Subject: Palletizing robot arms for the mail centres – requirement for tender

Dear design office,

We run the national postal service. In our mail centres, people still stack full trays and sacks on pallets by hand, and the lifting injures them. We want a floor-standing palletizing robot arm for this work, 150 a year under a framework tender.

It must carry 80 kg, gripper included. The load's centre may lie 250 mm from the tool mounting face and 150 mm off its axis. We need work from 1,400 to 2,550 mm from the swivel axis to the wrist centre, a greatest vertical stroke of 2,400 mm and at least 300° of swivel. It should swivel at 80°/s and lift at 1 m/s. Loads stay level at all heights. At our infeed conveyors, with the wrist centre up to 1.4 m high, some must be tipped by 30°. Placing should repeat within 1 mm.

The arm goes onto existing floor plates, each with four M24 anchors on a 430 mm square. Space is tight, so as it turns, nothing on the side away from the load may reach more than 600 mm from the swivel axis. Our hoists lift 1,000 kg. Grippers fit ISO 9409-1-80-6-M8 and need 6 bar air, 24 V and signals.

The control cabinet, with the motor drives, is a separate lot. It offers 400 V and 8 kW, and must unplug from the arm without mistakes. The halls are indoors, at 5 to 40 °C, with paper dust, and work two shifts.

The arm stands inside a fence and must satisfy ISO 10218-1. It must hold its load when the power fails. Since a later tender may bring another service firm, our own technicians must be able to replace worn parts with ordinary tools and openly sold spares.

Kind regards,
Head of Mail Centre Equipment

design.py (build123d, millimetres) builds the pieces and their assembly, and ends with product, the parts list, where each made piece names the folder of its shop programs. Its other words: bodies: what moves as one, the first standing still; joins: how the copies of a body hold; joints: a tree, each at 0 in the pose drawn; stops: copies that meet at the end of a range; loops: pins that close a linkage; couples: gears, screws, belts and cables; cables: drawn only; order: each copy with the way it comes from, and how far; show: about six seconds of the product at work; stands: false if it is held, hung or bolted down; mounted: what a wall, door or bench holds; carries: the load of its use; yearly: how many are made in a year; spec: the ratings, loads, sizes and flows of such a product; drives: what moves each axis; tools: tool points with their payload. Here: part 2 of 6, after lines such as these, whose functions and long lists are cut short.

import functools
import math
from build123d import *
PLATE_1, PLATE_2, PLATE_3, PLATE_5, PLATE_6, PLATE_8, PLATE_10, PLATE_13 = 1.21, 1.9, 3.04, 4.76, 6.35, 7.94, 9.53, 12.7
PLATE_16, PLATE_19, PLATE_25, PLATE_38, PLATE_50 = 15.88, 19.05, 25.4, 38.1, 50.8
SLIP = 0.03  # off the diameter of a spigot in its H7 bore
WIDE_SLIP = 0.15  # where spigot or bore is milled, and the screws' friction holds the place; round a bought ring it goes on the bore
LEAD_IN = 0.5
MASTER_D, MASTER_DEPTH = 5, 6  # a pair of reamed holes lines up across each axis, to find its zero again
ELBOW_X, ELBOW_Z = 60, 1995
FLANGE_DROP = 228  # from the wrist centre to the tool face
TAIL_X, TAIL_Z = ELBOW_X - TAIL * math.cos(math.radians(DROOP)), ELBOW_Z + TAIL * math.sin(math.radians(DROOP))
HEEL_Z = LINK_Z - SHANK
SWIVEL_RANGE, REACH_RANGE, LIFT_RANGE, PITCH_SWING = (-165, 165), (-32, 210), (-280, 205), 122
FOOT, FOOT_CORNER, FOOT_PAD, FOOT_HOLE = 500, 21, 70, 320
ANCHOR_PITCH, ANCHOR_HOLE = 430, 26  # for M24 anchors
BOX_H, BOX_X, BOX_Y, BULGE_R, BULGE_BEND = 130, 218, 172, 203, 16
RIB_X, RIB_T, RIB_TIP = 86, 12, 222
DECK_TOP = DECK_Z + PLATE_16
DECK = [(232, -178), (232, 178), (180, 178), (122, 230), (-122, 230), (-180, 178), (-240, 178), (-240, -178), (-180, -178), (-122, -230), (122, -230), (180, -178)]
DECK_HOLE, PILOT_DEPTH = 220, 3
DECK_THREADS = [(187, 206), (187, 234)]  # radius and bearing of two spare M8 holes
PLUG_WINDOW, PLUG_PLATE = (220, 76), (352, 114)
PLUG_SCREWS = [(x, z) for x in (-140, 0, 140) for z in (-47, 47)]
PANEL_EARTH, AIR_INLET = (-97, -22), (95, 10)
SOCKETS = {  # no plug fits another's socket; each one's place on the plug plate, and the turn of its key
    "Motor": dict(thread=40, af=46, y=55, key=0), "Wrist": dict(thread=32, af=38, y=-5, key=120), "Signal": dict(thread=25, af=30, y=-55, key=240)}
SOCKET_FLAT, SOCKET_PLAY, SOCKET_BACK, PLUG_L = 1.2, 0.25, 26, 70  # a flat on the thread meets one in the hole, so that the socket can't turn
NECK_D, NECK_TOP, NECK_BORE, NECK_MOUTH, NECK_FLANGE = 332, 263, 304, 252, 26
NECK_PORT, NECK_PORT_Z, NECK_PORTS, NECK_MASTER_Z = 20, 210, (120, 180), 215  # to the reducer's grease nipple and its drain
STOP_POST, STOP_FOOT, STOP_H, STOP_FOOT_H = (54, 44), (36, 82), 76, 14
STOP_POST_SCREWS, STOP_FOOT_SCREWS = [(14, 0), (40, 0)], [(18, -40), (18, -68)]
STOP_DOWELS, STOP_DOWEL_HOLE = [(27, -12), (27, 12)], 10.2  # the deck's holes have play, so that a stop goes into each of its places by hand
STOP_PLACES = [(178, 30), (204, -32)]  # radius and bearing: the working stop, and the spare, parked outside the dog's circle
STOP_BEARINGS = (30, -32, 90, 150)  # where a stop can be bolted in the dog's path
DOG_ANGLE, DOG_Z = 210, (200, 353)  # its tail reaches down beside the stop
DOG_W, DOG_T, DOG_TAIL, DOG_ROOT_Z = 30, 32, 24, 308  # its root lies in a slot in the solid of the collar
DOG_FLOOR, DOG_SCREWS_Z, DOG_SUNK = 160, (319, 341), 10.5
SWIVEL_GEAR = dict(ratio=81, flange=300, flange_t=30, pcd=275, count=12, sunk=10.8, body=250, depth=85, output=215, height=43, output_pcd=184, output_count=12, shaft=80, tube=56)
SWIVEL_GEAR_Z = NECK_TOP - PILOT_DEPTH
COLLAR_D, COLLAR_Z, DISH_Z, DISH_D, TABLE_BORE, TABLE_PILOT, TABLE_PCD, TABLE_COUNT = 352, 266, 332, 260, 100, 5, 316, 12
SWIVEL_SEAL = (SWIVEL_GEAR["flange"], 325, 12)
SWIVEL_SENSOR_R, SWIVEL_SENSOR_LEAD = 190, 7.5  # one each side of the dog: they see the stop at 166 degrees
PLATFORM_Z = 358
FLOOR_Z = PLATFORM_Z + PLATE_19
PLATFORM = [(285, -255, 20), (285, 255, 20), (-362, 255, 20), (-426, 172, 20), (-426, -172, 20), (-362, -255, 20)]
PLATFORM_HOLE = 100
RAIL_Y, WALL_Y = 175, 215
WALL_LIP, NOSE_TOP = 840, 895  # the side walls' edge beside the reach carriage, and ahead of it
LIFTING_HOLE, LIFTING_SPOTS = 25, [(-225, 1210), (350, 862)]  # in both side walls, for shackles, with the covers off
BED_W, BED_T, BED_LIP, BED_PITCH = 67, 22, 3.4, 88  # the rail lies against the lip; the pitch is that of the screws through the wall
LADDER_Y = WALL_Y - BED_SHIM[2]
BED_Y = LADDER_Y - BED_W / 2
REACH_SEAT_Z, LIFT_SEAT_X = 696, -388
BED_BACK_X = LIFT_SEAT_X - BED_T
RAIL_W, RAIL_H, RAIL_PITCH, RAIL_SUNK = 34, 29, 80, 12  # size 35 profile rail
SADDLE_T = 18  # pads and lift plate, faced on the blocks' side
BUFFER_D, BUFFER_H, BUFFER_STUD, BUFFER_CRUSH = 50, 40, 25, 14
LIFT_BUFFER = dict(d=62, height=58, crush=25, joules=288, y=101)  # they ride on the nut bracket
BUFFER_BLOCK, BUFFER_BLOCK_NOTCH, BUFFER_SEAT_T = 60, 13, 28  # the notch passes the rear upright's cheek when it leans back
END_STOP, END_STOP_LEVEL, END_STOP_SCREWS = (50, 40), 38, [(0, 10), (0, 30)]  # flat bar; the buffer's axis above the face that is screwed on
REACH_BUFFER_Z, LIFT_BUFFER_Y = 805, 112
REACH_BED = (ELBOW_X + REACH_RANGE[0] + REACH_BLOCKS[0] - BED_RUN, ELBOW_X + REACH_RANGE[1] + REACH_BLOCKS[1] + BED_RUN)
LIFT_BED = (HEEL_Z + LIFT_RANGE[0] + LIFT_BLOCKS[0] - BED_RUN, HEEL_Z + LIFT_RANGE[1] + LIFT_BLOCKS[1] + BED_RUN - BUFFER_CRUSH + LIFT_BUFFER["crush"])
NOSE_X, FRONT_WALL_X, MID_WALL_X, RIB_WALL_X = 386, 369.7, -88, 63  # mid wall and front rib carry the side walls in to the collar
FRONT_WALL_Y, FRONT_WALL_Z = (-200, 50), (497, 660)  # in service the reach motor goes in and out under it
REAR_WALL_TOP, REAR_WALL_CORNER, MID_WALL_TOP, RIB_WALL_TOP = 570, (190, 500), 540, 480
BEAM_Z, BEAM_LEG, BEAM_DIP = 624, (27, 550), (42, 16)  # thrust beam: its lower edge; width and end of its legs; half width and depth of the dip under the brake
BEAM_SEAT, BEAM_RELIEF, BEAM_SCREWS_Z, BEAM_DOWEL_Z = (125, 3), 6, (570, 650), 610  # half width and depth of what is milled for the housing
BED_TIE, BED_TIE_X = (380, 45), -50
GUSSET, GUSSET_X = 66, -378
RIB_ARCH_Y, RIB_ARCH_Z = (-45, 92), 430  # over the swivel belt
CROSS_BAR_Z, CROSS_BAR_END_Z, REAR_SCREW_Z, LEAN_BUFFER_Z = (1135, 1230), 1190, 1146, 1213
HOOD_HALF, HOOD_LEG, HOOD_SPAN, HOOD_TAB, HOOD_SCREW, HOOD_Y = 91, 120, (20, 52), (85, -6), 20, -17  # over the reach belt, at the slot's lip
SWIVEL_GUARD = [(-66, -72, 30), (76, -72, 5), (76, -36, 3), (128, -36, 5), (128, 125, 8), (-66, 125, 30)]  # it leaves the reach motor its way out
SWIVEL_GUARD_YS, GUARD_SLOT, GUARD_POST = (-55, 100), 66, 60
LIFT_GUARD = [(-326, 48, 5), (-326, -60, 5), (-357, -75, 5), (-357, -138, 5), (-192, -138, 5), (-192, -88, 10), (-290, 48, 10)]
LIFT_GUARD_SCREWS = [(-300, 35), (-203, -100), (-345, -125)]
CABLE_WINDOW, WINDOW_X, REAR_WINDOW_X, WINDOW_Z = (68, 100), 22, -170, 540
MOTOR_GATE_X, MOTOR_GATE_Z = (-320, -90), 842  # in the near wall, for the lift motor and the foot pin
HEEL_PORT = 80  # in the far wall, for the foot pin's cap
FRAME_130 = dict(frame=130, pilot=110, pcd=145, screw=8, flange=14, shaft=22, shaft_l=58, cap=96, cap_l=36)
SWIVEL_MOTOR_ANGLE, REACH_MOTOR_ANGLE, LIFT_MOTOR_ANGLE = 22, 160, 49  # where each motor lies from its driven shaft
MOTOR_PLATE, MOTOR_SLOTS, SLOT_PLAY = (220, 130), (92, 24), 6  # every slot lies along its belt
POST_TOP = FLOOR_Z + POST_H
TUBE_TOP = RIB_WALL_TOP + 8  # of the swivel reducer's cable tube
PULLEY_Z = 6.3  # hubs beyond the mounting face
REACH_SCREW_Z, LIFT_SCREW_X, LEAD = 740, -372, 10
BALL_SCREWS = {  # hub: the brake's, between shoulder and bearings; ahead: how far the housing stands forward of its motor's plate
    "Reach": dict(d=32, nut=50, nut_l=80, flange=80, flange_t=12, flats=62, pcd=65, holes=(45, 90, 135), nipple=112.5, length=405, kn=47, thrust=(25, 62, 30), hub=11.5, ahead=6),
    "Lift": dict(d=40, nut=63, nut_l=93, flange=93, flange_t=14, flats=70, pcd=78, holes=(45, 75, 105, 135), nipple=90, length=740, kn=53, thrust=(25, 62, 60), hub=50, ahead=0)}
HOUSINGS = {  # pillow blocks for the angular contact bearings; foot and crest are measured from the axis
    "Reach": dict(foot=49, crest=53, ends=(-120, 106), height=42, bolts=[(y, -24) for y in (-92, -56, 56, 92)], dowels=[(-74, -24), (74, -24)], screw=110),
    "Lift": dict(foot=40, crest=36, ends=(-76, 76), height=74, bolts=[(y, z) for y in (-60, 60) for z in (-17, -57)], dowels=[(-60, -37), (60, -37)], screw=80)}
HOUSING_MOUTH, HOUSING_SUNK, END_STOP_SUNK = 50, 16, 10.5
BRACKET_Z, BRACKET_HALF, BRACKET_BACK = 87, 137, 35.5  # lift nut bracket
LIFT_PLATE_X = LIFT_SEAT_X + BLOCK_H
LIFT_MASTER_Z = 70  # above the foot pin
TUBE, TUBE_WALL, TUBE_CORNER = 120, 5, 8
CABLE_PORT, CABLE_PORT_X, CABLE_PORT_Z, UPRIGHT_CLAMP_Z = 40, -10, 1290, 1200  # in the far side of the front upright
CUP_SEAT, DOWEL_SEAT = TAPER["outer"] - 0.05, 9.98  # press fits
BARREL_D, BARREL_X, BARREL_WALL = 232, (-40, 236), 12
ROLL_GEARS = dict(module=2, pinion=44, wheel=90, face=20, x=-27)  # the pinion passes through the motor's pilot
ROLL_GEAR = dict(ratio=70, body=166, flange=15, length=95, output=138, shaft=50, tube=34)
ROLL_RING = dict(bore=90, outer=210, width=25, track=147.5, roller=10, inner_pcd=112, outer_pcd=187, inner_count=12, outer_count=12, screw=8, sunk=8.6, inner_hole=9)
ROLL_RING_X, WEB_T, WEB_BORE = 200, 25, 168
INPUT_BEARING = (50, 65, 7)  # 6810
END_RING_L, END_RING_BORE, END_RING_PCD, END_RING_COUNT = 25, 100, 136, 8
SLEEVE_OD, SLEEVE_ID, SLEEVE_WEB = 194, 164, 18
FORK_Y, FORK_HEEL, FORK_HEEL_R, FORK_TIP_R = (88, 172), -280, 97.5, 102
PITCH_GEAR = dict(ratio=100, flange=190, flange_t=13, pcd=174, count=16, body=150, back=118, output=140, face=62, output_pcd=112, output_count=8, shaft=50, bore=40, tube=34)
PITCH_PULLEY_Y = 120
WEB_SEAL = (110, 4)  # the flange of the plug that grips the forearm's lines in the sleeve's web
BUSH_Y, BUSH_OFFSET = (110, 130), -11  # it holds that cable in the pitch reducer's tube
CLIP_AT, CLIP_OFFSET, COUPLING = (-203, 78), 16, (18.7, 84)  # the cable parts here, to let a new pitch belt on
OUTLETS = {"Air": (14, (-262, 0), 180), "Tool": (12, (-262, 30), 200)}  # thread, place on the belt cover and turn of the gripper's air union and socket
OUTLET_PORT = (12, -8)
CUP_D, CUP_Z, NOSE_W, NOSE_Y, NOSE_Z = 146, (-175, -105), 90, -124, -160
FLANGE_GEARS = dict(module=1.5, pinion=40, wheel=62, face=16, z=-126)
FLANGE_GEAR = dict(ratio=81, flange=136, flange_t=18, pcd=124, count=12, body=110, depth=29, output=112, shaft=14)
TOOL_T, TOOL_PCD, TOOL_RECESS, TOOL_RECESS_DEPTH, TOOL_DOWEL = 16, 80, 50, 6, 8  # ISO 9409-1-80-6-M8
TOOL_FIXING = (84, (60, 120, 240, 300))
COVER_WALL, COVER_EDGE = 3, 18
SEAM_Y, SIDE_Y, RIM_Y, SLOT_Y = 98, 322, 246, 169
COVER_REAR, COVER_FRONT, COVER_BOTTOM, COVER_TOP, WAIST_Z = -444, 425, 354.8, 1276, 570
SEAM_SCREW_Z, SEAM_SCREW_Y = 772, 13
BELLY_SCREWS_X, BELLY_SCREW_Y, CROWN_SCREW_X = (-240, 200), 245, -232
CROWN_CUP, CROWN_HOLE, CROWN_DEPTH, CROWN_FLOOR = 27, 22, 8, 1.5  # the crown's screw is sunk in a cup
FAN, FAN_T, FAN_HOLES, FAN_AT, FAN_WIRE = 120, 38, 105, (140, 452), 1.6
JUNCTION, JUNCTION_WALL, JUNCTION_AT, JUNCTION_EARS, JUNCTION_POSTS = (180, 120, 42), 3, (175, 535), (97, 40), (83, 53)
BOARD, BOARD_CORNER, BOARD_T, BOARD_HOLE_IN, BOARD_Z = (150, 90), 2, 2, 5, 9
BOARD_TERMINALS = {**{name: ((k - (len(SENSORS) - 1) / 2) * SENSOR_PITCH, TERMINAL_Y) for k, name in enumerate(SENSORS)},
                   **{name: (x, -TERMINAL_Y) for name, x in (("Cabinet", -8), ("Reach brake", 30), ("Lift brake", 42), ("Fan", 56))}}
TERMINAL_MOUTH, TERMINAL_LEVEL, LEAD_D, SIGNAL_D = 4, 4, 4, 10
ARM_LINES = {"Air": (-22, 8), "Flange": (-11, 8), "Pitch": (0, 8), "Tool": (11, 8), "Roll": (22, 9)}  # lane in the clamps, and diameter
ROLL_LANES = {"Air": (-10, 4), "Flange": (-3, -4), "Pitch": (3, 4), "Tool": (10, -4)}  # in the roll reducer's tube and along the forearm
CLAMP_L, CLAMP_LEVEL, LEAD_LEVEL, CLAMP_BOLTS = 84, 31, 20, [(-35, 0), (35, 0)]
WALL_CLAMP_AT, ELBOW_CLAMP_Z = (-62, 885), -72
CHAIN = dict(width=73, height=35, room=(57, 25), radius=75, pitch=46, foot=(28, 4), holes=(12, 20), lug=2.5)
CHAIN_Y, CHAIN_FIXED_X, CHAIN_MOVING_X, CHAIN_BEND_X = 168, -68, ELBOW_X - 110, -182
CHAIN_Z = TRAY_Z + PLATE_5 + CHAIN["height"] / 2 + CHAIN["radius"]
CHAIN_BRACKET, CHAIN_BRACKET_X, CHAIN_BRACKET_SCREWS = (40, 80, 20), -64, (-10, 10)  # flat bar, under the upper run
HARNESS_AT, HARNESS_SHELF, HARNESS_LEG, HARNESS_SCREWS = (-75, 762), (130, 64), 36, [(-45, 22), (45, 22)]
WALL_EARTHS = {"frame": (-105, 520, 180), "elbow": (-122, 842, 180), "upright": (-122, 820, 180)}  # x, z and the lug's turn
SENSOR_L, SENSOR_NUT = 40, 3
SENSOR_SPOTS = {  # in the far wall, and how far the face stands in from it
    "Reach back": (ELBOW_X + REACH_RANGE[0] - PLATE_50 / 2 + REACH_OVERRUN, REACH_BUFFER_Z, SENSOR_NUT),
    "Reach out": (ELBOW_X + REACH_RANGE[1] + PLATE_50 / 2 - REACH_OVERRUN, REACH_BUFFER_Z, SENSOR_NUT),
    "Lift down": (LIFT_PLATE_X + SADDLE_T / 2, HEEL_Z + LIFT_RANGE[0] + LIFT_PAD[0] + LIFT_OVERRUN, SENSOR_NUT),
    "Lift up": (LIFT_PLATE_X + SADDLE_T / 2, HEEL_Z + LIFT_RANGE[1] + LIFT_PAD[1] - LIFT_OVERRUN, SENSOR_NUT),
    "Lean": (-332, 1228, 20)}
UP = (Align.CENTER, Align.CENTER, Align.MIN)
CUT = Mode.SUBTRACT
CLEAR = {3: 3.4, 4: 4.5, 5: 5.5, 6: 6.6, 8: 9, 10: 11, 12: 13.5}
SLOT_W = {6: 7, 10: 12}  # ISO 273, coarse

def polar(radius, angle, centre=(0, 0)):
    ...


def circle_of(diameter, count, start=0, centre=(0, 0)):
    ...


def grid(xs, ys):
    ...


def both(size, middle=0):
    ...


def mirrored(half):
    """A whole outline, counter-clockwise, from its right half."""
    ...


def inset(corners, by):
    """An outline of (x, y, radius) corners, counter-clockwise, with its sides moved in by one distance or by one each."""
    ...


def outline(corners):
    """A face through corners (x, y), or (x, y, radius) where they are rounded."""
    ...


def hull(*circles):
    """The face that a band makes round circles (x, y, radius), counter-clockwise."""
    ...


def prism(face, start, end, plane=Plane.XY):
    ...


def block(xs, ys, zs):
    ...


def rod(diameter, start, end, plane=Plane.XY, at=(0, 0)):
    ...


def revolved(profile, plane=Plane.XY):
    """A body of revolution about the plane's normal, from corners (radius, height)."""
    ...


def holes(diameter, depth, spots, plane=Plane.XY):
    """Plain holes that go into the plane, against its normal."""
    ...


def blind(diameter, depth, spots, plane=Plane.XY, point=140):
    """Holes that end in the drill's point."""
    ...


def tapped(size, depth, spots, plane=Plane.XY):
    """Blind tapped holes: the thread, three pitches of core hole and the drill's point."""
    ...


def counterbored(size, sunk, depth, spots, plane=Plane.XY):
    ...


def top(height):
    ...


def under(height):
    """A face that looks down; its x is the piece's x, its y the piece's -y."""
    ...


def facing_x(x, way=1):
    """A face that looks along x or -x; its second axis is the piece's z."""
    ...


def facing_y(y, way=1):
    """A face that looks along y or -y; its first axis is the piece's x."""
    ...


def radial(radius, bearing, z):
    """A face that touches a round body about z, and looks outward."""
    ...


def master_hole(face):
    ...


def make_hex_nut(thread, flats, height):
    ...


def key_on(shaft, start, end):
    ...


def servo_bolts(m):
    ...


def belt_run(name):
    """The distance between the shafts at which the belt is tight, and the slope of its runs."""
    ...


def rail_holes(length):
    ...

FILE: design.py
CHAIN_ENDS = {-1: CHAIN_MOVING_X + REACH_RANGE[0] - CHAIN_BEND_X, 1: CHAIN_FIXED_X - CHAIN_BEND_X}  # of the lower and the upper run


def chain_screws(end):
    return grid([end + CHAIN["holes"][0]], both(CHAIN["holes"][1]))


def chain_foot(end, level):
    """A flat plate with two screw holes."""
    length, thickness = CHAIN["foot"]
    return block((end, end + length), both(CHAIN["width"] / 2), (level, level + thickness)).cut(*holes(CLEAR[5], thickness, chain_screws(end), top(level + thickness)))


def make_cable_chain():
    """The middle of its bend is the origin."""
    r, half, (room_w, room_h) = CHAIN["radius"], CHAIN["height"] / 2, CHAIN["room"]
    band = lambda h: outline([(-r - h, -r - h, r + h), (CHAIN_ENDS[-1], -r - h), (CHAIN_ENDS[-1], h - r), (h - r, h - r, r - h), (h - r, r - h, r - h), (CHAIN_ENDS[1], r - h), (CHAIN_ENDS[1], r + h), (-r - h, r + h, r + h)])
    gap = block(both(CHAIN["pitch"] / 4), both(room_w / 2), both(half + 3, r))
    with BuildPart() as chain:
        add(prism(band(half), *both(CHAIN["width"] / 2), Plane.XZ))
        add(prism(band(room_h / 2), *both(room_w / 2), Plane.XZ), mode=CUT)
        add([Rot(0, -turn, 0) * gap for turn in range(18, 180, 36)], mode=CUT)  # between the links' cross bars
        for run, end in CHAIN_ENDS.items():
            add([Pos(x, 0, (run - 1) * r) * gap for x in range(CHAIN["pitch"] // 2, end - CHAIN["pitch"] // 2, CHAIN["pitch"])], mode=CUT)
        add(chain_foot(CHAIN_ENDS[1], r - half))
    return chain.part


def make_chain_end():
    """The chain's moving end, with the two lugs that take its last link."""
    half, lug = CHAIN["width"] / 2, CHAIN["lug"]
    with BuildPart() as end:
        add(block((-CHAIN["pitch"], CHAIN["foot"][0]), both(half + lug), (0, CHAIN["height"])))
        add(block(both(2 * CHAIN["pitch"]), both(half), (0, CHAIN["height"])), mode=CUT)
        add(chain_foot(0, 0))
    return end.part


def make_web_seal():
    """Drawn free; its flange lies on z = 0, and it is slit to take the lines. A groove lets its skirt give."""
    r, (flange, thickness) = END_RING_BORE / 2 + 0.6, WEB_SEAL
    with BuildPart() as seal:
        add(revolved([(0, -SLEEVE_WEB), (r - 2 * thickness, -SLEEVE_WEB), (r - 2 * thickness, 0), (r - thickness, 0), (r - thickness, -SLEEVE_WEB), (r - 2, -SLEEVE_WEB), (r, 2 - SLEEVE_WEB), (r, 0), (flange / 2, 0), (flange / 2, thickness), (0, thickness)]))
        add([rod(ARM_LINES[name][1], -SLEEVE_WEB, thickness, at=lane) for name, lane in ROLL_LANES.items()], mode=CUT)
    return seal.part


def make_cable_bush():
    """Drawn free, and slit as well."""
    r, length = PITCH_GEAR["tube"] / 2 + 0.3, BUSH_Y[1] - BUSH_Y[0]
    return turned([(0, 0), (r - 1.5, 0), (r, 1.5), (r, length), (0, length)], rod(ARM_LINES["Flange"][1], 0, length, at=(BUSH_OFFSET, 0)))


def make_grommet():
    r = CABLE_PORT / 2
    with BuildPart() as grommet:
        add(revolved([(r - 3, -TUBE_WALL - 3), (r + 3, -TUBE_WALL - 3), (r + 3, -TUBE_WALL), (r, -TUBE_WALL), (r, 0), (r + 4, 0), (r + 4, 3), (r - 3, 3)]))
    return grommet.part


def make_edge_strip():
    """It lines a wall's cable window."""
    edge = rectangle(*CABLE_WINDOW, 15)
    with BuildPart() as strip:
        add(prism(outline(inset(edge, -4)), -2, PLATE_10 + 2))
        add(prism(outline(inset(edge, -5)) - outline(edge), 0, PLATE_10), mode=CUT)
        add(prism(outline(inset(edge, 1.5)), -2, PLATE_10 + 2), mode=CUT)
    return strip.part


def make_cable_clip():
    r = COUPLING[0] / 2 + 1
    with BuildPart() as clip:  # its screw at the origin, the coupling along x
        add([block(both(6), (-6, CLIP_OFFSET), (0, 1)), rod(2 * r, -6, 6, Plane.YZ, (CLIP_OFFSET, r))])
        add([rod(COUPLING[0], -6, 6, Plane.YZ, (CLIP_OFFSET, r)), rod(CLEAR[5], 0, 1)], mode=CUT)
    return clip.part


def make_cable_coupling():
    """Plug and coupling, mated."""
    r, end = COUPLING[0] / 2, COUPLING[1] / 2
    return turned([(0, -end), (r - 3, -end), (r, 8 - end), (r, 12), (r - 1, 12), (r - 1, 14), (r, 14), (r, end - 8), (r - 3, end), (0, end)])


def make_earth_lug():
    with BuildPart() as lug:
        add([rod(12, 0, 1), block((0, 12), both(3), (0, 1)), block((10, 20), both(3.5), (0, 7))])
        Cylinder(3.2, 1, align=UP, mode=CUT)
    return lug.part


def make_sensor():
    with BuildPart() as sensor:  # its face on z = 0
        Cylinder(6, SENSOR_L - 6, align=UP)
        Cylinder(4, SENSOR_L, align=UP)
    return sensor.part


def make_socket(s):
    r = s["thread"] / 2
    with BuildPart() as socket:  # on the panel's outer face, z = 0
        add(revolved([(0, -SOCKET_BACK), (r - 4, -SOCKET_BACK), (r - 4, -18), (r, -18), (r, 0), (r + 4, 0), (r + 4, 3), (r, 3), (r, 20), (r - 2, 20), (r - 2, 6), (0, 6)]))
        add(block((r - SOCKET_FLAT, r), both(r), (-18, 0)), mode=CUT)
        add([rod(2.5, 6, 17, at=spot) for spot in circle_of(r - 4, 5)])
        add(Rot(0, 0, s["key"]) * block((r - 4, r - 1), both(1.5), (6, 20)))
    return socket.part


def make_socket_nut(s):
    return make_hex_nut(s["thread"], s["af"], 5)


def socket_hole(s, spot):
    r = s["thread"] / 2 + SOCKET_PLAY
    return Pos(*spot) * (rod(2 * r, -PLATE_10, PLATE_10) - block((r - SOCKET_FLAT, r), both(r), both(PLATE_10)))


def make_plug(s):
    """As it sits on its socket; its insert is left out."""
    r = s["thread"] / 2
    return turned([(r, 6), (r + 4, 6), (r + 4, 26), (r, 28), (r, PLUG_L - 8), (r - 2, PLUG_L), (0, PLUG_L), (0, 20), (r, 20)])


AIR_COUPLING_ENDS = (-16, 14)


def make_air_coupling():
    """A straight bulkhead union; its collar lies on z = 0."""
    r, (start, end) = OUTLETS["Air"][0] / 2, AIR_COUPLING_ENDS
    return turned([(4, start), (r, start), (r, 0), (r + 2, 0), (r + 2, end), (4, end), (4, 1), (2.5, 1), (2.5, -3), (4, -3)])


def make_outlet(size):
    """An angled bulkhead union or socket: the panel's inner face is z = 0, and the line comes along x."""
    (mouth, level), r = OUTLET_PORT, size / 2
    with BuildPart() as outlet:
        add([revolved([(0, -14), (r + 2, -14), (r + 2, 0), (r, 0), (r, 16), (0, 16)]), rod(11, 0, mouth, Plane.YZ, (0, level))])
        add([rod(8, 4, 16), rod(5, level, 4), rod(5, 0, mouth, Plane.YZ, (0, level))], mode=CUT)
    return outlet.part


BOARD_HOLES = grid(both(BOARD[0] / 2 - BOARD_HOLE_IN), both(BOARD[1] / 2 - BOARD_HOLE_IN))
JUNCTION_SCREWS, JUNCTION_LID_SCREWS = [grid(both(x), both(y)) for x, y in (JUNCTION_EARS, JUNCTION_POSTS)]
ENTRY_Z = BOARD_Z + BOARD_T + TERMINAL_LEVEL


def make_junction_box():
    """A sealed entry lies before each of the board's terminals."""
    (length, width, depth), wall = JUNCTION, JUNCTION_WALL
    with BuildPart() as box:
        with BuildSketch():
            RectangleRounded(length, width, 7)
        extrude(amount=depth)
        with BuildSketch(top(wall)):
            RectangleRounded(length - 2 * wall, width - 2 * wall, 7 - wall)
            with Locations(JUNCTION_LID_SCREWS):
                Circle(5, mode=CUT)
        extrude(amount=depth, mode=CUT)
        add([rod(7, wall, BOARD_Z, at=spot) for spot in BOARD_HOLES] + [block(both(JUNCTION_EARS[0] + 6), both(7, y), (0, wall)) for y in both(JUNCTION_EARS[1])])
        add(holes(3, 6, BOARD_HOLES, top(BOARD_Z)) + holes(4, 10, JUNCTION_LID_SCREWS, top(depth)) + holes(CLEAR[5], wall, JUNCTION_SCREWS, top(wall)), mode=CUT)
        add([rod(SIGNAL_D if name == "Cabinet" else LEAD_D, -y * 1.3, -y * 2, Plane.XZ, (x, ENTRY_Z)) for name, (x, y) in BOARD_TERMINALS.items()], mode=CUT)
    return box.part


def make_junction_lid():
    return flat(rectangle(*JUNCTION[:2], 7), JUNCTION_WALL, through(CLEAR[4], JUNCTION_LID_SCREWS))


def make_fan():
    with BuildPart() as fan:
        with BuildSketch():
            RectangleRounded(FAN, FAN, 6)
            Circle(FAN / 2 - 2, mode=CUT)
            Circle(24)
            with PolarLocations(40, 7):
                Rectangle(40, 3)
            with GridLocations(FAN_HOLES, FAN_HOLES, 2, 2):
                Circle(CLEAR[4] / 2, mode=CUT)
        extrude(amount=FAN_T)
    return fan.part


def make_fan_guard():
    with BuildPart() as guard:
        with BuildSketch():
            for radius in range(FAN // 2 - 2, 5, -8):
                Circle(radius)
                Circle(radius - FAN_WIRE, mode=CUT)
            for turn in both(45):
                Rectangle(FAN_HOLES * math.sqrt(2), 2 * FAN_WIRE, rotation=turn)
            with GridLocations(FAN_HOLES, FAN_HOLES, 2, 2):
                Circle(4.5)
                Circle(CLEAR[4] / 2, mode=CUT)
        extrude(amount=FAN_WIRE)
    return guard.part


# Reducers: the output's face lies on z = 0 and the input side above it; case, output and input are a piece each.
SWIVEL_CASE_BOLTS, SWIVEL_OUTPUT_BOLTS = circle_of(SWIVEL_GEAR["pcd"], SWIVEL_GEAR["count"]), circle_of(SWIVEL_GEAR["output_pcd"], SWIVEL_GEAR["output_count"])
SWIVEL_PORTS = [radial(SWIVEL_GEAR["body"] / 2, bearing, NECK_PORT_Z - SWIVEL_GEAR_Z) for bearing in NECK_PORTS]


def make_swivel_gear_output():
    """Here the case's flange seats on z = 0; the main bearings, drawn as a ridge, carry the turret."""
    g = SWIVEL_GEAR
    r, bore = g["output"] / 2 - SLIP / 2, g["shaft"] / 2 + 0.05
    with BuildPart() as output:
        add(revolved([(bore, -38), (r, -38), (r, 6), (r + 8, 14), (r, 22), (r, g["height"]), (bore, g["height"])]))
        add(holes(12, 24, SWIVEL_OUTPUT_BOLTS, top(g["height"])), mode=CUT)
    return output.part


def make_swivel_gear_case():
    g = SWIVEL_GEAR
    r, rim, tube, reach = g["output"] / 2 + 0.05, g["flange"] / 2, g["tube"] / 2, TUBE_TOP - SWIVEL_GEAR_Z
    with BuildPart() as case:  # with the tube that shields the cables
        add(revolved([(tube, -g["depth"], 1), (g["body"] / 2, -g["depth"]), (g["body"] / 2, 0), (rim, 0), (rim, g["flange_t"] - 1), (rim - 1, g["flange_t"]), (r, g["flange_t"]), (r, 22), (r + 8, 14), (r, 6), (r, -60),
                      (tube + 3, -60), (tube + 3, reach), (tube, reach, 2)]))
        add(counterbored(10, g["sunk"], g["flange_t"], SWIVEL_CASE_BOLTS, top(g["flange_t"])) + [rod(6, -16, 0, port) for port in SWIVEL_PORTS], mode=CUT)
    return case.part


def make_swivel_gear_input():
    g = SWIVEL_GEAR
    r, end = g["shaft"] / 2, POST_TOP - PULLEY_Z - SWIVEL_GEAR_Z
    with BuildPart() as shaft:
        add(revolved([(r - 7, -59.9), (90, -59.9), (90, -38.1), (r, -38.1), (r, end), (r - 7, end)]))
        add(key_on(g["shaft"], end - 38, end))
    return shaft.part


def make_roll_gear_output():
    g = ROLL_GEAR
    r, tube, reach = g["output"] / 2, g["tube"] / 2, ROLL_RING_X - BARREL_X[0] + PLATE_13
    with BuildPart() as output:  # the carrier, bolted right through, and the tube that shields the cables
        add(revolved([(tube, 0), (r, 0), (r, 20), (r + 6, 26), (r, 32), (r, g["length"]), (g["shaft"] / 2 + 2.05, g["length"]), (g["shaft"] / 2 + 2.05, 60), (42, 60), (42, 40), (tube + 2, 40), (tube + 2, reach), (tube, reach)]))
        add(holes(CLEAR[8], g["length"], circle_of(ROLL_RING["inner_pcd"], ROLL_RING["inner_count"]), top(g["length"])), mode=CUT)
    return output.part


def make_roll_gear_case():
    g = ROLL_GEAR
    r, rim = g["output"] / 2 + 0.1, ROLL_RING["outer"] / 2 - SLIP / 2
    with BuildPart() as case:
        add(revolved([(r, 1), (76, 1), (76, 0), (rim, 0), (rim, g["flange"]), (g["body"] / 2, g["flange"]), (g["body"] / 2, g["length"]), (r, g["length"]), (r, 32), (r + 6, 26), (r, 20)]))
        add(holes(CLEAR[8], g["flange"], circle_of(ROLL_RING["outer_pcd"], ROLL_RING["outer_count"]), top(g["flange"])), mode=CUT)
    return case.part


def make_roll_gear_input():
    g = ROLL_GEAR
    r, seat, end = g["shaft"] / 2, ROLL_RING_X - ROLL_GEARS["x"] - ROLL_GEARS["face"], ROLL_RING_X - BARREL_X[0] + INPUT_BEARING[2]
    with BuildPart() as shaft:
        add(revolved([(r - 5, 40.1), (41.5, 40.1), (41.5, 59.9), (r + 2, 59.9), (r + 2, seat), (r, seat), (r, end), (r - 5, end)]))
        add(key_on(g["shaft"], seat, seat + 28))
    return shaft.part


def make_pitch_gear_output():
    g = PITCH_GEAR
    r, tube, reach = g["output"] / 2, g["tube"] / 2, PITCH_PULLEY_Y - g["face"] + 30
    with BuildPart() as output:  # with the tube that shields the cables from the input shaft
        add(revolved([(tube, 0, 1), (r - SLIP / 2, 0), (r - SLIP / 2, 13), (r - 4, 13), (r - 4, 17), (r + 1, 22), (r - 4, 27), (r - 4, 32), (tube + 2, 32), (tube + 2, reach), (tube, reach, 1.5)]))
        add(holes(8, 16, circle_of(g["output_pcd"], g["output_count"], 22.5), under(0)), mode=CUT)
    return output.part


def make_pitch_gear_case():
    g = PITCH_GEAR
    r, seat, back = g["output"] / 2 - 3.9, FORK_Y[0] - g["face"], g["back"] - g["face"]
    with BuildPart() as case:
        add(revolved([(r, 13.2), (r + 6, 13.2), (r + 6, seat - g["flange_t"]), (g["flange"] / 2, seat - g["flange_t"]), (g["flange"] / 2, seat), (g["body"] / 2 - SLIP / 2, seat), (g["body"] / 2 - SLIP / 2, back),
                      (g["shaft"] / 2 + 0.05, back), (g["shaft"] / 2 + 0.05, 48), (r, 48), (r, 27), (r + 5, 22), (r, 17)]))
        add(counterbored(6, 6.5, g["flange_t"], circle_of(g["pcd"], g["count"], 180 / g["count"]), under(seat - g["flange_t"])), mode=CUT)
    return case.part


def make_pitch_gear_input():
    g = PITCH_GEAR
    r, seat = g["shaft"] / 2, PITCH_PULLEY_Y - g["face"]
    with BuildPart() as shaft:  # with the wave generator
        add(revolved([(g["bore"] / 2, 32.2), (58, 32.2), (58, 47.9), (r, 47.9), (r, seat + 28), (g["bore"] / 2, seat + 28)]))
        add(key_on(g["shaft"], seat, seat + 26))
    return shaft.part


FLANGE_SEAT = CUP_Z[0] + FLANGE_DROP - TOOL_T  # the flange reducer's seat above its output


def tool_fixings():
    return [polar(TOOL_FIXING[0] / 2, angle) for angle in TOOL_FIXING[1]]


def make_flange_gear_output():
    r, neck = FLANGE_GEAR["output"] / 2, FLANGE_SEAT - FLANGE_GEAR["flange_t"] - 0.5
    with BuildPart() as output:
        add(revolved([(0, PILOT_DEPTH + 1), (TOOL_RECESS / 2, PILOT_DEPTH + 1), (TOOL_RECESS / 2, 0), (r, 0), (r, neck), (45, neck), (45, 26), (50, 31), (45, 36), (45, 46), (0, 46)]))
        add(holes(10, 17, tool_fixings(), under(0)), mode=CUT)
    return output.part


def make_flange_gear_case():
    g = FLANGE_GEAR
    low, high = FLANGE_SEAT - g["flange_t"], FLANGE_SEAT + g["depth"]
    with BuildPart() as case:
        add(revolved([(45.1, low), (g["flange"] / 2, low), (g["flange"] / 2, FLANGE_SEAT), (g["body"] / 2 - SLIP / 2, FLANGE_SEAT), (g["body"] / 2 - SLIP / 2, high), (9.05, high), (9.05, 58), (45.1, 58), (45.1, 36), (50.1, 31), (45.1, 26)]))
        add(counterbored(5, 5.5, g["flange_t"], circle_of(g["pcd"], g["count"], 180 / g["count"]), under(low)), mode=CUT)
    return case.part


def make_flange_gear_input():
    g = FLANGE_GEAR
    seat = FLANGE_GEARS["z"] - FLANGE_GEARS["face"] + FLANGE_DROP - TOOL_T
    with BuildPart() as shaft:
        add(revolved([(0, 46.2), (38, 46.2), (38, 57.9), (9, 57.9), (9, seat), (g["shaft"] / 2, seat), (g["shaft"] / 2, seat + 26), (0, seat + 26)]))
        add(key_on(g["shaft"], seat, seat + 25))
    return shaft.part


# ---------------------------------------------------------------- pedestal
def flat(corners, thickness, *cuts):
    """A plate cut to an outline, lying on z = 0, less its holes."""
    with BuildPart() as plate:
        with BuildSketch():
            add(outline(corners) if isinstance(corners, list) else corners)
        extrude(amount=thickness)
        for cut in cuts:
            add(cut, mode=CUT)
    return plate.part


def rectangle(length, width, radius=0, centre=(0, 0)):
    (x0, x1), (y0, y1) = both(length / 2, centre[0]), both(width / 2, centre[1])
    return [(x0, y0, radius), (x1, y0, radius), (x1, y1, radius), (x0, y1, radius)]


def through(diameter, spots):
    return holes(diameter, 2 * PLATE_50, spots, top(1.5 * PLATE_50))


def window(corners):
    return prism(outline(corners), -1, 1.5 * PLATE_50)


def slots(size, spots, angle=0):
    r = SLOT_W[size] / 2
    return [prism(hull((*polar(-SLOT_PLAY, angle, spot), r), (*polar(SLOT_PLAY, angle, spot), r)), -1, PLATE_50) for spot in spots]


def seen(place, spots):
    """Where the spots of a placed face lie in the product."""
    return [(place * Pos(*spot)).position for spot in spots]


def plan(place, spots):
    return [(p.X, p.Y) for p in seen(place, spots)]


ANCHORS = grid(both(ANCHOR_PITCH / 2), both(ANCHOR_PITCH / 2))
STOPS = [Rot(0, 0, angle) * Pos(radius, 0, DECK_TOP) for radius, angle in STOP_PLACES]
STOP_SEATS = [Rot(0, 0, angle) * Pos(STOP_PLACES[0][0], 0, DECK_TOP) for angle in STOP_BEARINGS] + STOPS[1:]


def make_foot_pad():
    a = FOOT_PAD / 2
    return flat([(-a, -a), (a, -a), (a, a - FOOT_CORNER), (a - FOOT_CORNER, a), (-a, a)], PLATE_6, through(ANCHOR_HOLE, [(0, 0)]))


def make_foot_plate():
    a, b = FOOT / 2, FOOT / 2 - FOOT_CORNER
    return flat(mirrored([(b, -a), (a, -b), (a, b), (b, a)]), PLATE_19, through(ANCHOR_HOLE, ANCHORS), through(FOOT_HOLE, [(0, 0)]))


BULGE_ANGLE = math.degrees(math.acos((BOX_Y + BULGE_BEND) / (BULGE_R + BULGE_BEND)))
BULGE_X = (BULGE_R + BULGE_BEND) * math.sin(math.radians(BULGE_ANGLE))  # where the flats begin


def make_pedestal_side():
    with BuildPart() as side:
        with BuildSketch():
            with BuildLine():
                for t in (0, PLATE_8):
                    blend = polar(BULGE_R - t, 90 - BULGE_ANGLE)
                    ThreePointArc((-blend[0], blend[1]), (0, BULGE_R - t), blend)
                    for way in (-1, 1):
                        middle = polar(BULGE_BEND + t, 270 - BULGE_ANGLE / 2, (BULGE_X, BOX_Y + BULGE_BEND))
                        ThreePointArc((way * blend[0], blend[1]), (way * middle[0], middle[1]), (way * BULGE_X, BOX_Y - t))
                        Line((way * BULGE_X, BOX_Y - t), (way * BOX_X, BOX_Y - t))
                for way in (-1, 1):
                    Line((way * BOX_X, BOX_Y), (way * BOX_X, BOX_Y - PLATE_8))
            make_face()
        extrude(amount=BOX_H)
    return side.part


RIB_MITRE = math.degrees(math.asin(RIB_X / BULGE_R))
RIB_ROOT = math.sqrt(BULGE_R**2 - RIB_X**2)


def make_pedestal_rib():
    slope = RIB_T / 2 * math.tan(math.radians(RIB_MITRE))
    with BuildPart() as rib:
        with BuildSketch():
            Polygon((-RIB_T / 2, slope), (RIB_T / 2, -slope), (RIB_T / 2, RIB_TIP - RIB_ROOT), (-RIB_T / 2, RIB_TIP - RIB_ROOT), align=None)
        extrude(amount=BOX_H / 2, both=True)
    return rib.part


def make_pedestal_front():
    return flat(rectangle(2 * BOX_Y, BOX_H), PLATE_10)


def make_pedestal_back():
    return flat(rectangle(2 * BOX_Y, BOX_H), PLATE_10, window(rectangle(*PLUG_WINDOW, 10)), through(6, PLUG_SCREWS))


def make_plug_plate():
    return flat(rectangle(*PLUG_PLATE, 4), PLATE_8, through(CLEAR[6], PLUG_SCREWS), through(6, [PANEL_EARTH]), through(OUTLETS["Air"][0] + 0.5, [AIR_INLET]), [socket_hole(s, (s["y"], 0)) for s in SOCKETS.values()])


def stop_holes(spots):
    """The parked stop shares a hole with its place in the dog's path."""
    return sorted({(round(x, 3), round(y, 3)) for place in STOP_SEATS for x, y in plan(place, spots)})


def make_deck():
    return flat(DECK, PLATE_16, through(DECK_HOLE, [(0, 0)]), through(12, stop_holes(STOP_POST_SCREWS)), through(STOP_DOWEL_HOLE, stop_holes(STOP_DOWELS)), through(8, stop_holes(STOP_FOOT_SCREWS) + [polar(*spot) for spot in DECK_THREADS]))


NECK_H, NECK_SEAT = NECK_TOP - DECK_TOP, SWIVEL_GEAR["flange"] + WIDE_SLIP
NECK_PORT_FACES = [radial(NECK_D / 2, bearing, NECK_PORT_Z - DECK_TOP) for bearing in NECK_PORTS]
NECK_MASTER = radial(NECK_D / 2, DOG_ANGLE, NECK_MASTER_Z - DECK_TOP)


def neck_section():
    return [(NECK_BORE / 2, 0), (NECK_D / 2, 0), (NECK_D / 2, NECK_H - 1), (NECK_D / 2 - 1, NECK_H), (NECK_MOUTH / 2, NECK_H), (NECK_MOUTH / 2, NECK_H - NECK_FLANGE), (NECK_BORE / 2, NECK_H - NECK_FLANGE, 5)]


def make_neck():
    return turned(neck_section(), seat(NECK_SEAT, PILOT_DEPTH, top(NECK_H)), holes(10, NECK_FLANGE + 2, SWIVEL_CASE_BOLTS, top(NECK_H)), [rod(NECK_PORT, -20, 0, face) for face in NECK_PORT_FACES], master_hole(NECK_MASTER))


STOP_SUNK = {12: 11.8, 8: 9}


def make_swivel_stop():
    with BuildPart() as stop:
        add(block((0, STOP_POST[0]), both(STOP_POST[1] / 2), (0, STOP_H)))
        add(block((0, STOP_FOOT[0]), (-STOP_FOOT[1], 0), (0, STOP_FOOT_H)))
        add(counterbored(12, STOP_SUNK[12], STOP_H, STOP_POST_SCREWS, top(STOP_H)), mode=CUT)
        add(counterbored(8, STOP_SUNK[8], STOP_FOOT_H, STOP_FOOT_SCREWS, top(STOP_FOOT_H)), mode=CUT)
        add(blind(DOWEL_SEAT, 18, STOP_DOWELS, under(0)), mode=CUT)
    return stop.part


def make_swivel_dog():
    with BuildPart() as dog:  # x is the height above the floor
        add(block(DOG_Z, both(DOG_W / 2), (0, DOG_T)))
        add(block((DOG_Z[0], DOG_ROOT_Z), both(DOG_W), (0, DOG_T - DOG_TAIL)), mode=CUT)
        add(counterbored(10, DOG_SUNK, DOG_T, grid(DOG_SCREWS_Z, [0]), top(DOG_T)) + through(MASTER_D, [(NECK_MASTER_Z, 0)]), mode=CUT)
    return dog.part

TABLE_BOLTS = circle_of(TABLE_PCD, TABLE_COUNT, 15)
TABLE_DOWELS = circle_of(TABLE_PCD, 2, 90)
HUB_Z = SWIVEL_GEAR_Z + SWIVEL_GEAR["height"]
DOG_SLOT, DOG_SLOT_R, DOG_FLAT = DOG_W + WIDE_SLIP, 7.94, DOG_FLOOR + DOG_T - DOG_TAIL
DOG_SLOT_Z = DOG_ROOT_Z - 8


def turntable_section():
    pilot, seal, roof = (SWIVEL_GEAR["output"] + WIDE_SLIP) / 2, SWIVEL_SEAL[1] / 2, HUB_Z - TABLE_PILOT
    return [(TABLE_BORE / 2, HUB_Z), (pilot, HUB_Z), (pilot, roof + 1), (pilot + 1, roof), (seal - 8, roof, 4), (seal - 8, COLLAR_Z + SWIVEL_SEAL[2]), (seal, COLLAR_Z + SWIVEL_SEAL[2]), (seal, COLLAR_Z + 1), (seal + 1, COLLAR_Z),
            (COLLAR_D / 2 - 1, COLLAR_Z), (COLLAR_D / 2, COLLAR_Z + 1), (COLLAR_D / 2, PLATFORM_Z - 1), (COLLAR_D / 2 - 1, PLATFORM_Z), (DISH_D / 2, PLATFORM_Z), (DISH_D / 2 - 8, DISH_Z, 6), (TABLE_BORE / 2, DISH_Z)]


def make_turntable():
    with BuildPart() as table:  # z is the height above the floor; the dog's slot faces +x, and a flat below it leaves the tail free to bend
        add(revolved(turntable_section()))
        add([block((DOG_FLAT, COLLAR_D), both(DOG_SLOT / 2), (0, PLATFORM_Z)), block((DOG_FLAT, COLLAR_D), both(COLLAR_D), (0, DOG_SLOT_Z))], mode=CUT)
        add(prism(outline(rectangle(DOG_SLOT, 200, DOG_SLOT_R, (0, DOG_SLOT_Z + 100))), DOG_FLOOR, COLLAR_D, Plane.YZ), mode=CUT)
        add(holes(CLEAR[12], DISH_Z, SWIVEL_OUTPUT_BOLTS, top(DISH_Z)), mode=CUT)
        add(tapped(12, 24, TABLE_BOLTS, top(PLATFORM_Z)), mode=CUT)
        add(blind(DOWEL_SEAT, 18, plan(Rot(0, 0, -DOG_ANGLE), TABLE_DOWELS), top(PLATFORM_Z)), mode=CUT)
        add(tapped(10, 21, grid([0], DOG_SCREWS_Z), facing_x(DOG_FLOOR)), mode=CUT)
    return table.part


# ---------------------------------------------------------------- frame
# Each belt drive has a mounting face; its z points to the belt, its origin lies on the driven shaft.
DRIVE_FACES = {"Swivel": Location(Plane((0, 0, POST_TOP), (1, 0, 0), (0, 0, -1))),
               "Reach": Location(Plane((FRONT_WALL_X, 0, REACH_SCREW_Z), (0, 0, 1), (1, 0, 0))),
               "Lift": Location(Plane((LIFT_SCREW_X, 0, POST_TOP), (1, 0, 0), (0, 0, -1)))}
MOTOR_ANGLES = {"Swivel": -SWIVEL_MOTOR_ANGLE, "Reach": REACH_MOTOR_ANGLE, "Lift": LIFT_MOTOR_ANGLE}
REACH_MOTOR_TURN = 90
MOTOR_FACES = {name: face * Pos(*polar(belt_run(name)[0], MOTOR_ANGLES[name])) * Rot(0, 0, REACH_MOTOR_TURN * (name == "Reach")) for name, face in DRIVE_FACES.items()}
PLATE_WAYS = {"Swivel": -1, "Reach": 1, "Lift": 1}  # the swivel motor's plate lies crosswise
MOTOR_CLAMPS = {name: grid(*map(both, MOTOR_SLOTS[::order])) for name, order in PLATE_WAYS.items()}
MOTOR_POSTS = [spot for name in ("Swivel", "Lift") for spot in plan(MOTOR_FACES[name], MOTOR_CLAMPS[name])]
HOUSING_FACES = {axis: DRIVE_FACES[axis] * Pos(0, 0, s["ahead"]) for axis, s in BALL_SCREWS.items()}
HOUSING_CRESTS, HOUSING_FEET = [{axis: HOUSING_FACES[axis] * Location(facing_x(sign * h[level])) for axis, h in HOUSINGS.items()} for sign, level in ((1, "crest"), (-1, "foot"))]
SWIVEL_SENSORS = {name: polar(SWIVEL_SENSOR_R, bearing) for name, bearing in zip(("Swivel right", "Swivel left"), both(SWIVEL_SENSOR_LEAD, DOG_ANGLE))}
SWIVEL_GUARD_SCREWS = grid([RIB_WALL_X + PLATE_13 / 2], SWIVEL_GUARD_YS)
BELLY_SCREWS = {side: grid(BELLY_SCREWS_X, [side * BELLY_SCREW_Y]) for side in (-1, 1)}
SEAM_SCREWS_Y = dict(zip((-1, 1), both(SEAM_SCREW_Y, SEAM_Y)))
CROWN_Y = WALL_Y + PLATE_10 / 2
CROWN_Z = COVER_TOP - COVER_WALL + 0.35
CROWN_SEAT_Z = COVER_TOP + 0.7 - CROWN_DEPTH
BED_UNDER = REACH_SEAT_Z - BED_T
BEAM_X, BEAM_TOP = FRONT_WALL_X - PLATE_38 / 2, REACH_SCREW_Z - HOUSINGS["Reach"]["foot"]
BEDS = {"Reach": {side: Location(Plane((sum(REACH_BED) / 2, side * BED_Y, BED_UNDER), (side, 0, 0), (0, 0, 1))) for side in (-1, 1)},
        "Lift": {side: Location(Plane((BED_BACK_X, side * BED_Y, sum(LIFT_BED) / 2), (0, 0, -side), (1, 0, 0))) for side in (-1, 1)}}
BED_LENGTH = {"Reach": REACH_BED[1] - REACH_BED[0], "Lift": LIFT_BED[1] - LIFT_BED[0]}
BED_EDGE, END_STOP_FOOT = Location(facing_y(BED_W / 2)), Location(facing_y(END_STOP_LEVEL))
# Each end stop by side and end: its origin is the buffer's foot, and its y points to the plate that it is screwed to.
END_STOPS = {"Reach": {(side, end): Location(Plane((ELBOW_X + limit + end * (PLATE_50 / 2 + BUFFER_H), side * (WALL_Y - END_STOP_LEVEL), REACH_BUFFER_Z), (0, 0, side * end), (-end, 0, 0)))
                       for end, limit in zip((-1, 1), REACH_RANGE) for side in (-1, 1)},
             "Lift": {(side, -1): Location(Plane((BED_BACK_X + END_STOP_LEVEL, side * LIFT_BUFFER_Y, HEEL_Z + BRACKET_Z + LIFT_RANGE[0] - BUFFER_H), (0, 1, 0), (0, 0, 1))) for side in (-1, 1)}}
BUFFER_BLOCK_Z = HEEL_Z + BRACKET_Z + PLATE_50 + LIFT_RANGE[1] + LIFT_BUFFER["height"]
SLIDE_MASTERS = [(ELBOW_X, REACH_BUFFER_Z), (LIFT_PLATE_X + SADDLE_T / 2, HEEL_Z + LIFT_MASTER_Z)]  # in the far wall
CHAIN_SEAT_Z = CHAIN_Z + CHAIN["radius"] - CHAIN["height"] / 2
CHAIN_BRACKET_BOLTS = [(CHAIN_BRACKET_X + x, CHAIN_SEAT_Z - CHAIN_BRACKET[2] / 2) for x in CHAIN_BRACKET_SCREWS]


def bed_screws(axis):
    """Along the bed's edge."""
    count = int((BED_LENGTH[axis] - 60) // BED_PITCH) + 1
    return [((k - (count - 1) / 2) * BED_PITCH, -(BED_T + BED_LIP) / 2) for k in range(count)]


def bed_dowels(axis):
    x, level = bed_screws(axis)[-1]
    return grid(both(x - BED_PITCH / 2), [level])


def side_view(place, spots):
    return [(p.X, p.Z) for p in seen(place, spots)]


def elevation(place, spots):
    return [(p.Y, p.Z) for p in seen(place, spots)]


def ladder_fixings(axis, side):
    """The screws and the dowels that hold a ladder to one wall, as the product's x and z."""
    screws, dowels = [side_view(BEDS[axis][side] * BED_EDGE, spots(axis)) for spots in (bed_screws, bed_dowels)]
    return (screws + grid([BEAM_X], BEAM_SCREWS_Z), dowels + [(BEAM_X, BEAM_DOWEL_Z)]) if axis == "Reach" else (screws, dowels)


def make_platform():
    return flat(PLATFORM, PLATE_19, through(PLATFORM_HOLE, [(0, 0)]), through(CLEAR[12], TABLE_BOLTS), through(10, TABLE_DOWELS + MOTOR_POSTS), through(12.5, SWIVEL_SENSORS.values()),
                through(5, BELLY_SCREWS[-1] + BELLY_SCREWS[1] + LIFT_GUARD_SCREWS))


FAN_SCREWS = grid(both(FAN_HOLES / 2, FAN_AT[0]), both(FAN_HOLES / 2, FAN_AT[1]))
WINDOWS = {-1: [WINDOW_X], 1: [WINDOW_X, REAR_WINDOW_X]}


def side_wall(side, foot, *cuts):
    """x and y are the product's x and z."""
    crown, notch = both(28, CROWN_SCREW_X), both(CROWN_HOLE / 2 + 2, CROWN_SCREW_X)
    corners = [(-382, FLOOR_Z), *foot, (280, FLOOR_Z), (NOSE_X, 485), (NOSE_X, NOSE_TOP, 25), (318, NOSE_TOP, 25), (270, WALL_LIP, 30), (50, WALL_LIP, 30),
               (crown[1], CROWN_Z), (notch[1], CROWN_Z), (notch[1], CROWN_SEAT_Z, 1.5), (notch[0], CROWN_SEAT_Z, 1.5), (notch[0], CROWN_Z), (crown[0], CROWN_Z), (BED_BACK_X, 1250, 40), (BED_BACK_X, LIFT_BED[0] - 15)]
    lightening = [(-345, 985, 20), (-150, 985, 20), (-250, 1170, 25), (-295, 1130, 20), (-345, 1110, 20)]
    screws, dowels = [[spot for axis in BEDS for spot in ladder_fixings(axis, side)[kind]] for kind in (0, 1)]
    screws += [spot for end in (-1, 1) for spot in side_view(END_STOPS["Reach"][side, end] * END_STOP_FOOT, END_STOP_SCREWS)]
    return flat(corners, PLATE_10, [window(rectangle(*CABLE_WINDOW, 15, (x, WINDOW_Z))) for x in WINDOWS[side]], window(lightening), through(LIFTING_HOLE, LIFTING_SPOTS), through(CLEAR[10], screws), through(10, dowels),
                tapped(5, 14, [(CROWN_SCREW_X, -PLATE_10 / 2)], facing_y(CROWN_SEAT_Z)), *cuts)


def make_near_wall():
    x0, x1 = MOTOR_GATE_X
    return side_wall(-1, [(x0, FLOOR_Z), (x0, MOTOR_GATE_Z, 60), (x1, MOTOR_GATE_Z, 60), (x1, FLOOR_Z)], through(FAN - 6, [FAN_AT]), through(4, FAN_SCREWS))


def make_far_wall():
    fixings = [(at[0] + a, at[1] - b) for at, spots in ((JUNCTION_AT, JUNCTION_SCREWS), (WALL_CLAMP_AT, CLAMP_BOLTS), (HARNESS_AT, HARNESS_SCREWS)) for a, b in spots]
    return side_wall(1, [], through(HEEL_PORT, [(TAIL_X, HEEL_Z)]), through(5, fixings), through(MASTER_D, SLIDE_MASTERS), through(12.5, [spot[:2] for spot in SENSOR_SPOTS.values()]),
                     through(6, [spot[:2] for spot in WALL_EARTHS.values()]), through(CLEAR[6], CHAIN_BRACKET_BOLTS))


def make_rear_gusset():
    """It braces a side wall's foot, under the lift's ladder."""
    return flat([(0, 0), (GUSSET, 0), (GUSSET, 10), (10, GUSSET), (0, GUSSET)], PLATE_10)


def beam_outline():
    """The product's y and z. The beds lie in its two shoulders, whose corners are relieved, and are welded all round."""
    (leg, end), (dip, depth), shoulder, crest = BEAM_LEG, BEAM_DIP, LADDER_Y - BED_W, BEAM_TOP + BEAM_SEAT[1]
    corners = mirrored([(LADDER_Y - leg, BEAM_Z, 8), (LADDER_Y - leg, end), (LADDER_Y, end), (LADDER_Y, BED_UNDER), (shoulder, BED_UNDER), (shoulder, crest), (dip, crest), (dip, BEAM_TOP - depth, 10)])
    return outline(corners).cut(*[rod(BEAM_RELIEF, -1, 1, at=(y, BED_UNDER)) for y in both(shoulder)]).faces()[0]


def make_thrust_beam():
    """It takes the reach screw's thrust to the beds, and its legs take the moment to the side walls."""
    h, seat_face = HOUSINGS["Reach"], facing_y(BEAM_TOP)
    bolts, pins = [[(p.Y, BEAM_X - PLATE_38 / 2 - p.X) for p in seen(HOUSING_FEET["Reach"], h[kind])] for kind in ("bolts", "dowels")]
    with BuildPart() as beam:
        with BuildSketch():
            add(beam_outline())
        extrude(amount=PLATE_38)
        add(block(both(BEAM_SEAT[0]), (BEAM_TOP, REACH_SCREW_Z), (0, PLATE_38)), mode=CUT)
        add(tapped(12, 28, bolts, seat_face) + blind(DOWEL_SEAT, 18, pins, seat_face), mode=CUT)
        for side in (-1, 1):
            edge = facing_x(side * LADDER_Y, side)
            add(holes(10, BEAM_LEG[0], [(side * BEAM_SCREWS_Z[0], PLATE_38 / 2)], edge) + tapped(10, 23, [(side * BEAM_SCREWS_Z[1], PLATE_38 / 2)], edge), mode=CUT)
            add(blind(DOWEL_SEAT, 22, [(side * BEAM_DOWEL_Z, PLATE_38 / 2)], edge), mode=CUT)
    return beam.part


def make_bed_tie():
    """It joins the reach beds at the rear."""
    return flat(rectangle(*BED_TIE), PLATE_16)


def make_front_wall():
    """x and y are the product's y and z. It hangs from the thrust beam, and the reach motor's clamp screws come through its slots from outside."""
    (near, far), (foot, crest), face = FRONT_WALL_Y, FRONT_WALL_Z, MOTOR_FACES["Reach"]
    return flat([(near, foot, 10), (far, foot, 10), (far, crest), (near, crest)], PLATE_13, through(80, elevation(face, [(0, 0)])), slots(10, elevation(face, MOTOR_CLAMPS["Reach"]), 90 + REACH_MOTOR_ANGLE))


HOOD_SCREWS = grid(both(HOOD_SCREW), [0])


def make_belt_hood():
    """The underside of its roof is z = 0; its tab lies on the screw's housing."""
    outer = HOOD_HALF + PLATE_2
    with BuildPart() as hood:
        with BuildSketch(Plane.XZ.offset(-HOOD_SPAN[1])):
            add(outline(mirrored([(HOOD_HALF, 0, PLATE_2), (HOOD_HALF, -HOOD_LEG), (outer, -HOOD_LEG), (outer, PLATE_2, 2 * PLATE_2)])))
        extrude(amount=HOOD_SPAN[1] - HOOD_SPAN[0])
        add(block(both(HOOD_TAB[0]), (HOOD_TAB[1], HOOD_SPAN[0]), (0, PLATE_2)))
        add(through(CLEAR[5], HOOD_SCREWS), mode=CUT)
    return hood.part


def make_swivel_guard():
    """It lies on the front rib and roofs the belt; its slot lets it off with the cables in place."""
    return flat(SWIVEL_GUARD, PLATE_3, prism(hull((-2 * GUARD_SLOT, 0, GUARD_SLOT / 2), (0, 0, GUARD_SLOT / 2)), 0, PLATE_3), through(CLEAR[5], SWIVEL_GUARD_SCREWS))


def make_lift_guard():
    """It roofs the belt between the screw's housing and the motor's plate."""
    return flat(LIFT_GUARD, PLATE_3, through(CLEAR[5], LIFT_GUARD_SCREWS))


LIFT_SEAT_DEPTH, LIFT_SEAT_HALF = BED_BACK_X - LIFT_SCREW_X + HOUSINGS["Lift"]["foot"], HOUSINGS["Lift"]["ends"][1] + 6
LIFT_STOP_SCREWS = [spot for place in END_STOPS["Lift"].values() for spot in elevation(place * END_STOP_FOOT, END_STOP_SCREWS)]


def rear_wall_outline():
    """The product's y and z; the notch passes the brake."""
    notch, (narrow, wide) = POST_TOP + HOUSINGS["Lift"]["height"] - 3, REAR_WALL_CORNER
    return mirrored([(narrow, POST_TOP + 3), (LADDER_Y, wide), (LADDER_Y, REAR_WALL_TOP), (54, REAR_WALL_TOP, 5), (54, notch, 12)])


def make_rear_wall():
    """The lift ladder's lower member. It lies on the beds at z = 0, where a band is milled for the screw's housing."""
    bolts, pins = [elevation(HOUSING_FEET["Lift"], HOUSINGS["Lift"][kind]) for kind in ("bolts", "dowels")]
    return flat(rear_wall_outline(), PLATE_25, block(both(LIFT_SEAT_HALF), (0, REAR_WALL_TOP), (0, LIFT_SEAT_DEPTH)), through(12, bolts), blind(DOWEL_SEAT, 18, [(y, -z) for y, z in pins], under(LIFT_SEAT_DEPTH)),
                counterbored(10, END_STOP_SUNK, PLATE_25, LIFT_STOP_SCREWS, top(PLATE_25)))


def make_mid_wall():
    """x and y are the product's y and z; it stands on the platform all along."""
    return flat(mirrored([(WALL_Y, FLOOR_Z), (WALL_Y, MID_WALL_TOP)]), PLATE_19)


def make_front_rib():
    """x and y are the product's y and z."""
    left, right = RIB_ARCH_Y
    corners = [(-WALL_Y, FLOOR_Z), (left, FLOOR_Z), (left, RIB_ARCH_Z, 5), (right, RIB_ARCH_Z, 5), (right, FLOOR_Z), (WALL_Y, FLOOR_Z), (WALL_Y, RIB_WALL_TOP), (-WALL_Y, RIB_WALL_TOP)]
    return flat(corners, PLATE_13, tapped(5, 12, grid(SWIVEL_GUARD_YS, [-PLATE_13 / 2]), facing_y(RIB_WALL_TOP)))


def make_cross_bar():
    """The lift ladder's upper member, seen from behind; it carries the blocks that the lift's upper buffers meet, and the lean buffer."""
    low, high = CROSS_BAR_Z
    corners = mirrored([(LADDER_Y, low), (LADDER_Y, CROSS_BAR_END_Z), (165, CROSS_BAR_END_Z, 10), (155, high, 5)])
    return flat(corners, PLATE_19, through(5, [(-y, REAR_SCREW_Z) for y in SEAM_SCREWS_Y.values()]))


def make_buffer_block():
    """The buffer meets it at the origin; the end at -x is welded to the cross bar, and the notch is on the inner side."""
    half, notch, back = BUFFER_BLOCK / 2, BUFFER_BLOCK_NOTCH, BED_BACK_X - LIFT_SCREW_X
    return flat([(back, -half), (notch, -half, 2), (notch, -notch, 3), (half, -notch, 2), (half, half, 10), (back, half)], PLATE_25)


def make_buffer_seat():
    return flat(rectangle(BUFFER_D, BUFFER_D), BUFFER_SEAT_T, through(10, [(0, 0)]))


RAIL_OFFSET = RAIL_Y - BED_Y


def rail_bed(axis):
    """The rail's seat is z = BED_T; the edge at +y is screwed and dowelled to the wall, over shims."""
    length, edge = BED_LENGTH[axis], facing_y(BED_W / 2)
    with BuildPart() as bar:
        Box(length, BED_W, BED_T + BED_LIP, align=UP)
        add(block(both(length), (-BED_W, RAIL_OFFSET + RAIL_W / 2), (BED_T, 2 * BED_T)), mode=CUT)
        add(tapped(8, 15, grid(rail_holes(length), [RAIL_OFFSET]), top(BED_T)), mode=CUT)
        add(tapped(10, 23, bed_screws(axis), edge) + blind(DOWEL_SEAT, 22, bed_dowels(axis), edge), mode=CUT)
    return bar.part


def make_reach_bed():
    return rail_bed("Reach")


def make_lift_bed():
    return rail_bed("Lift")


def make_end_stop():
    """The buffer stands at the origin."""
    with BuildPart() as stop:
        add(block(both(END_STOP[0] / 2), (-END_STOP[0] / 2, END_STOP_LEVEL), (-END_STOP[1], 0)))
        add(tapped(10, BUFFER_STUD + 3, [(0, 0)]) + tapped(10, 24, END_STOP_SCREWS, facing_y(END_STOP_LEVEL)), mode=CUT)
    return stop.part


def motor_plate(axis, clamps):
    return flat(rectangle(*MOTOR_PLATE[::PLATE_WAYS[axis]], 10), PLATE_13, through(FRAME_130["pilot"], [(0, 0)]), through(8, servo_bolts(FRAME_130)), clamps)


def make_swivel_motor_plate():
    return motor_plate("Swivel", slots(10, MOTOR_CLAMPS["Swivel"], MOTOR_ANGLES["Swivel"]))


def make_reach_motor_plate():
    return motor_plate("Reach", through(10, MOTOR_CLAMPS["Reach"]))


def make_lift_motor_plate():
    return motor_plate("Lift", slots(10, MOTOR_CLAMPS["Lift"], MOTOR_ANGLES["Lift"]))


def bush_section(bore, outer, length):
    r, big = bore / 2, outer / 2
    return [(r, 0), (big - LEAD_IN, 0), (big, LEAD_IN), (big, length - LEAD_IN), (big - LEAD_IN, length), (r, length)]


def turned(section, *cuts):
    with BuildPart() as piece:
        with BuildSketch(Plane.XZ):
            add(outline(section))
        revolve(axis=Axis.Z)
        for cut in cuts:
            add(cut, mode=CUT)
    return piece.part
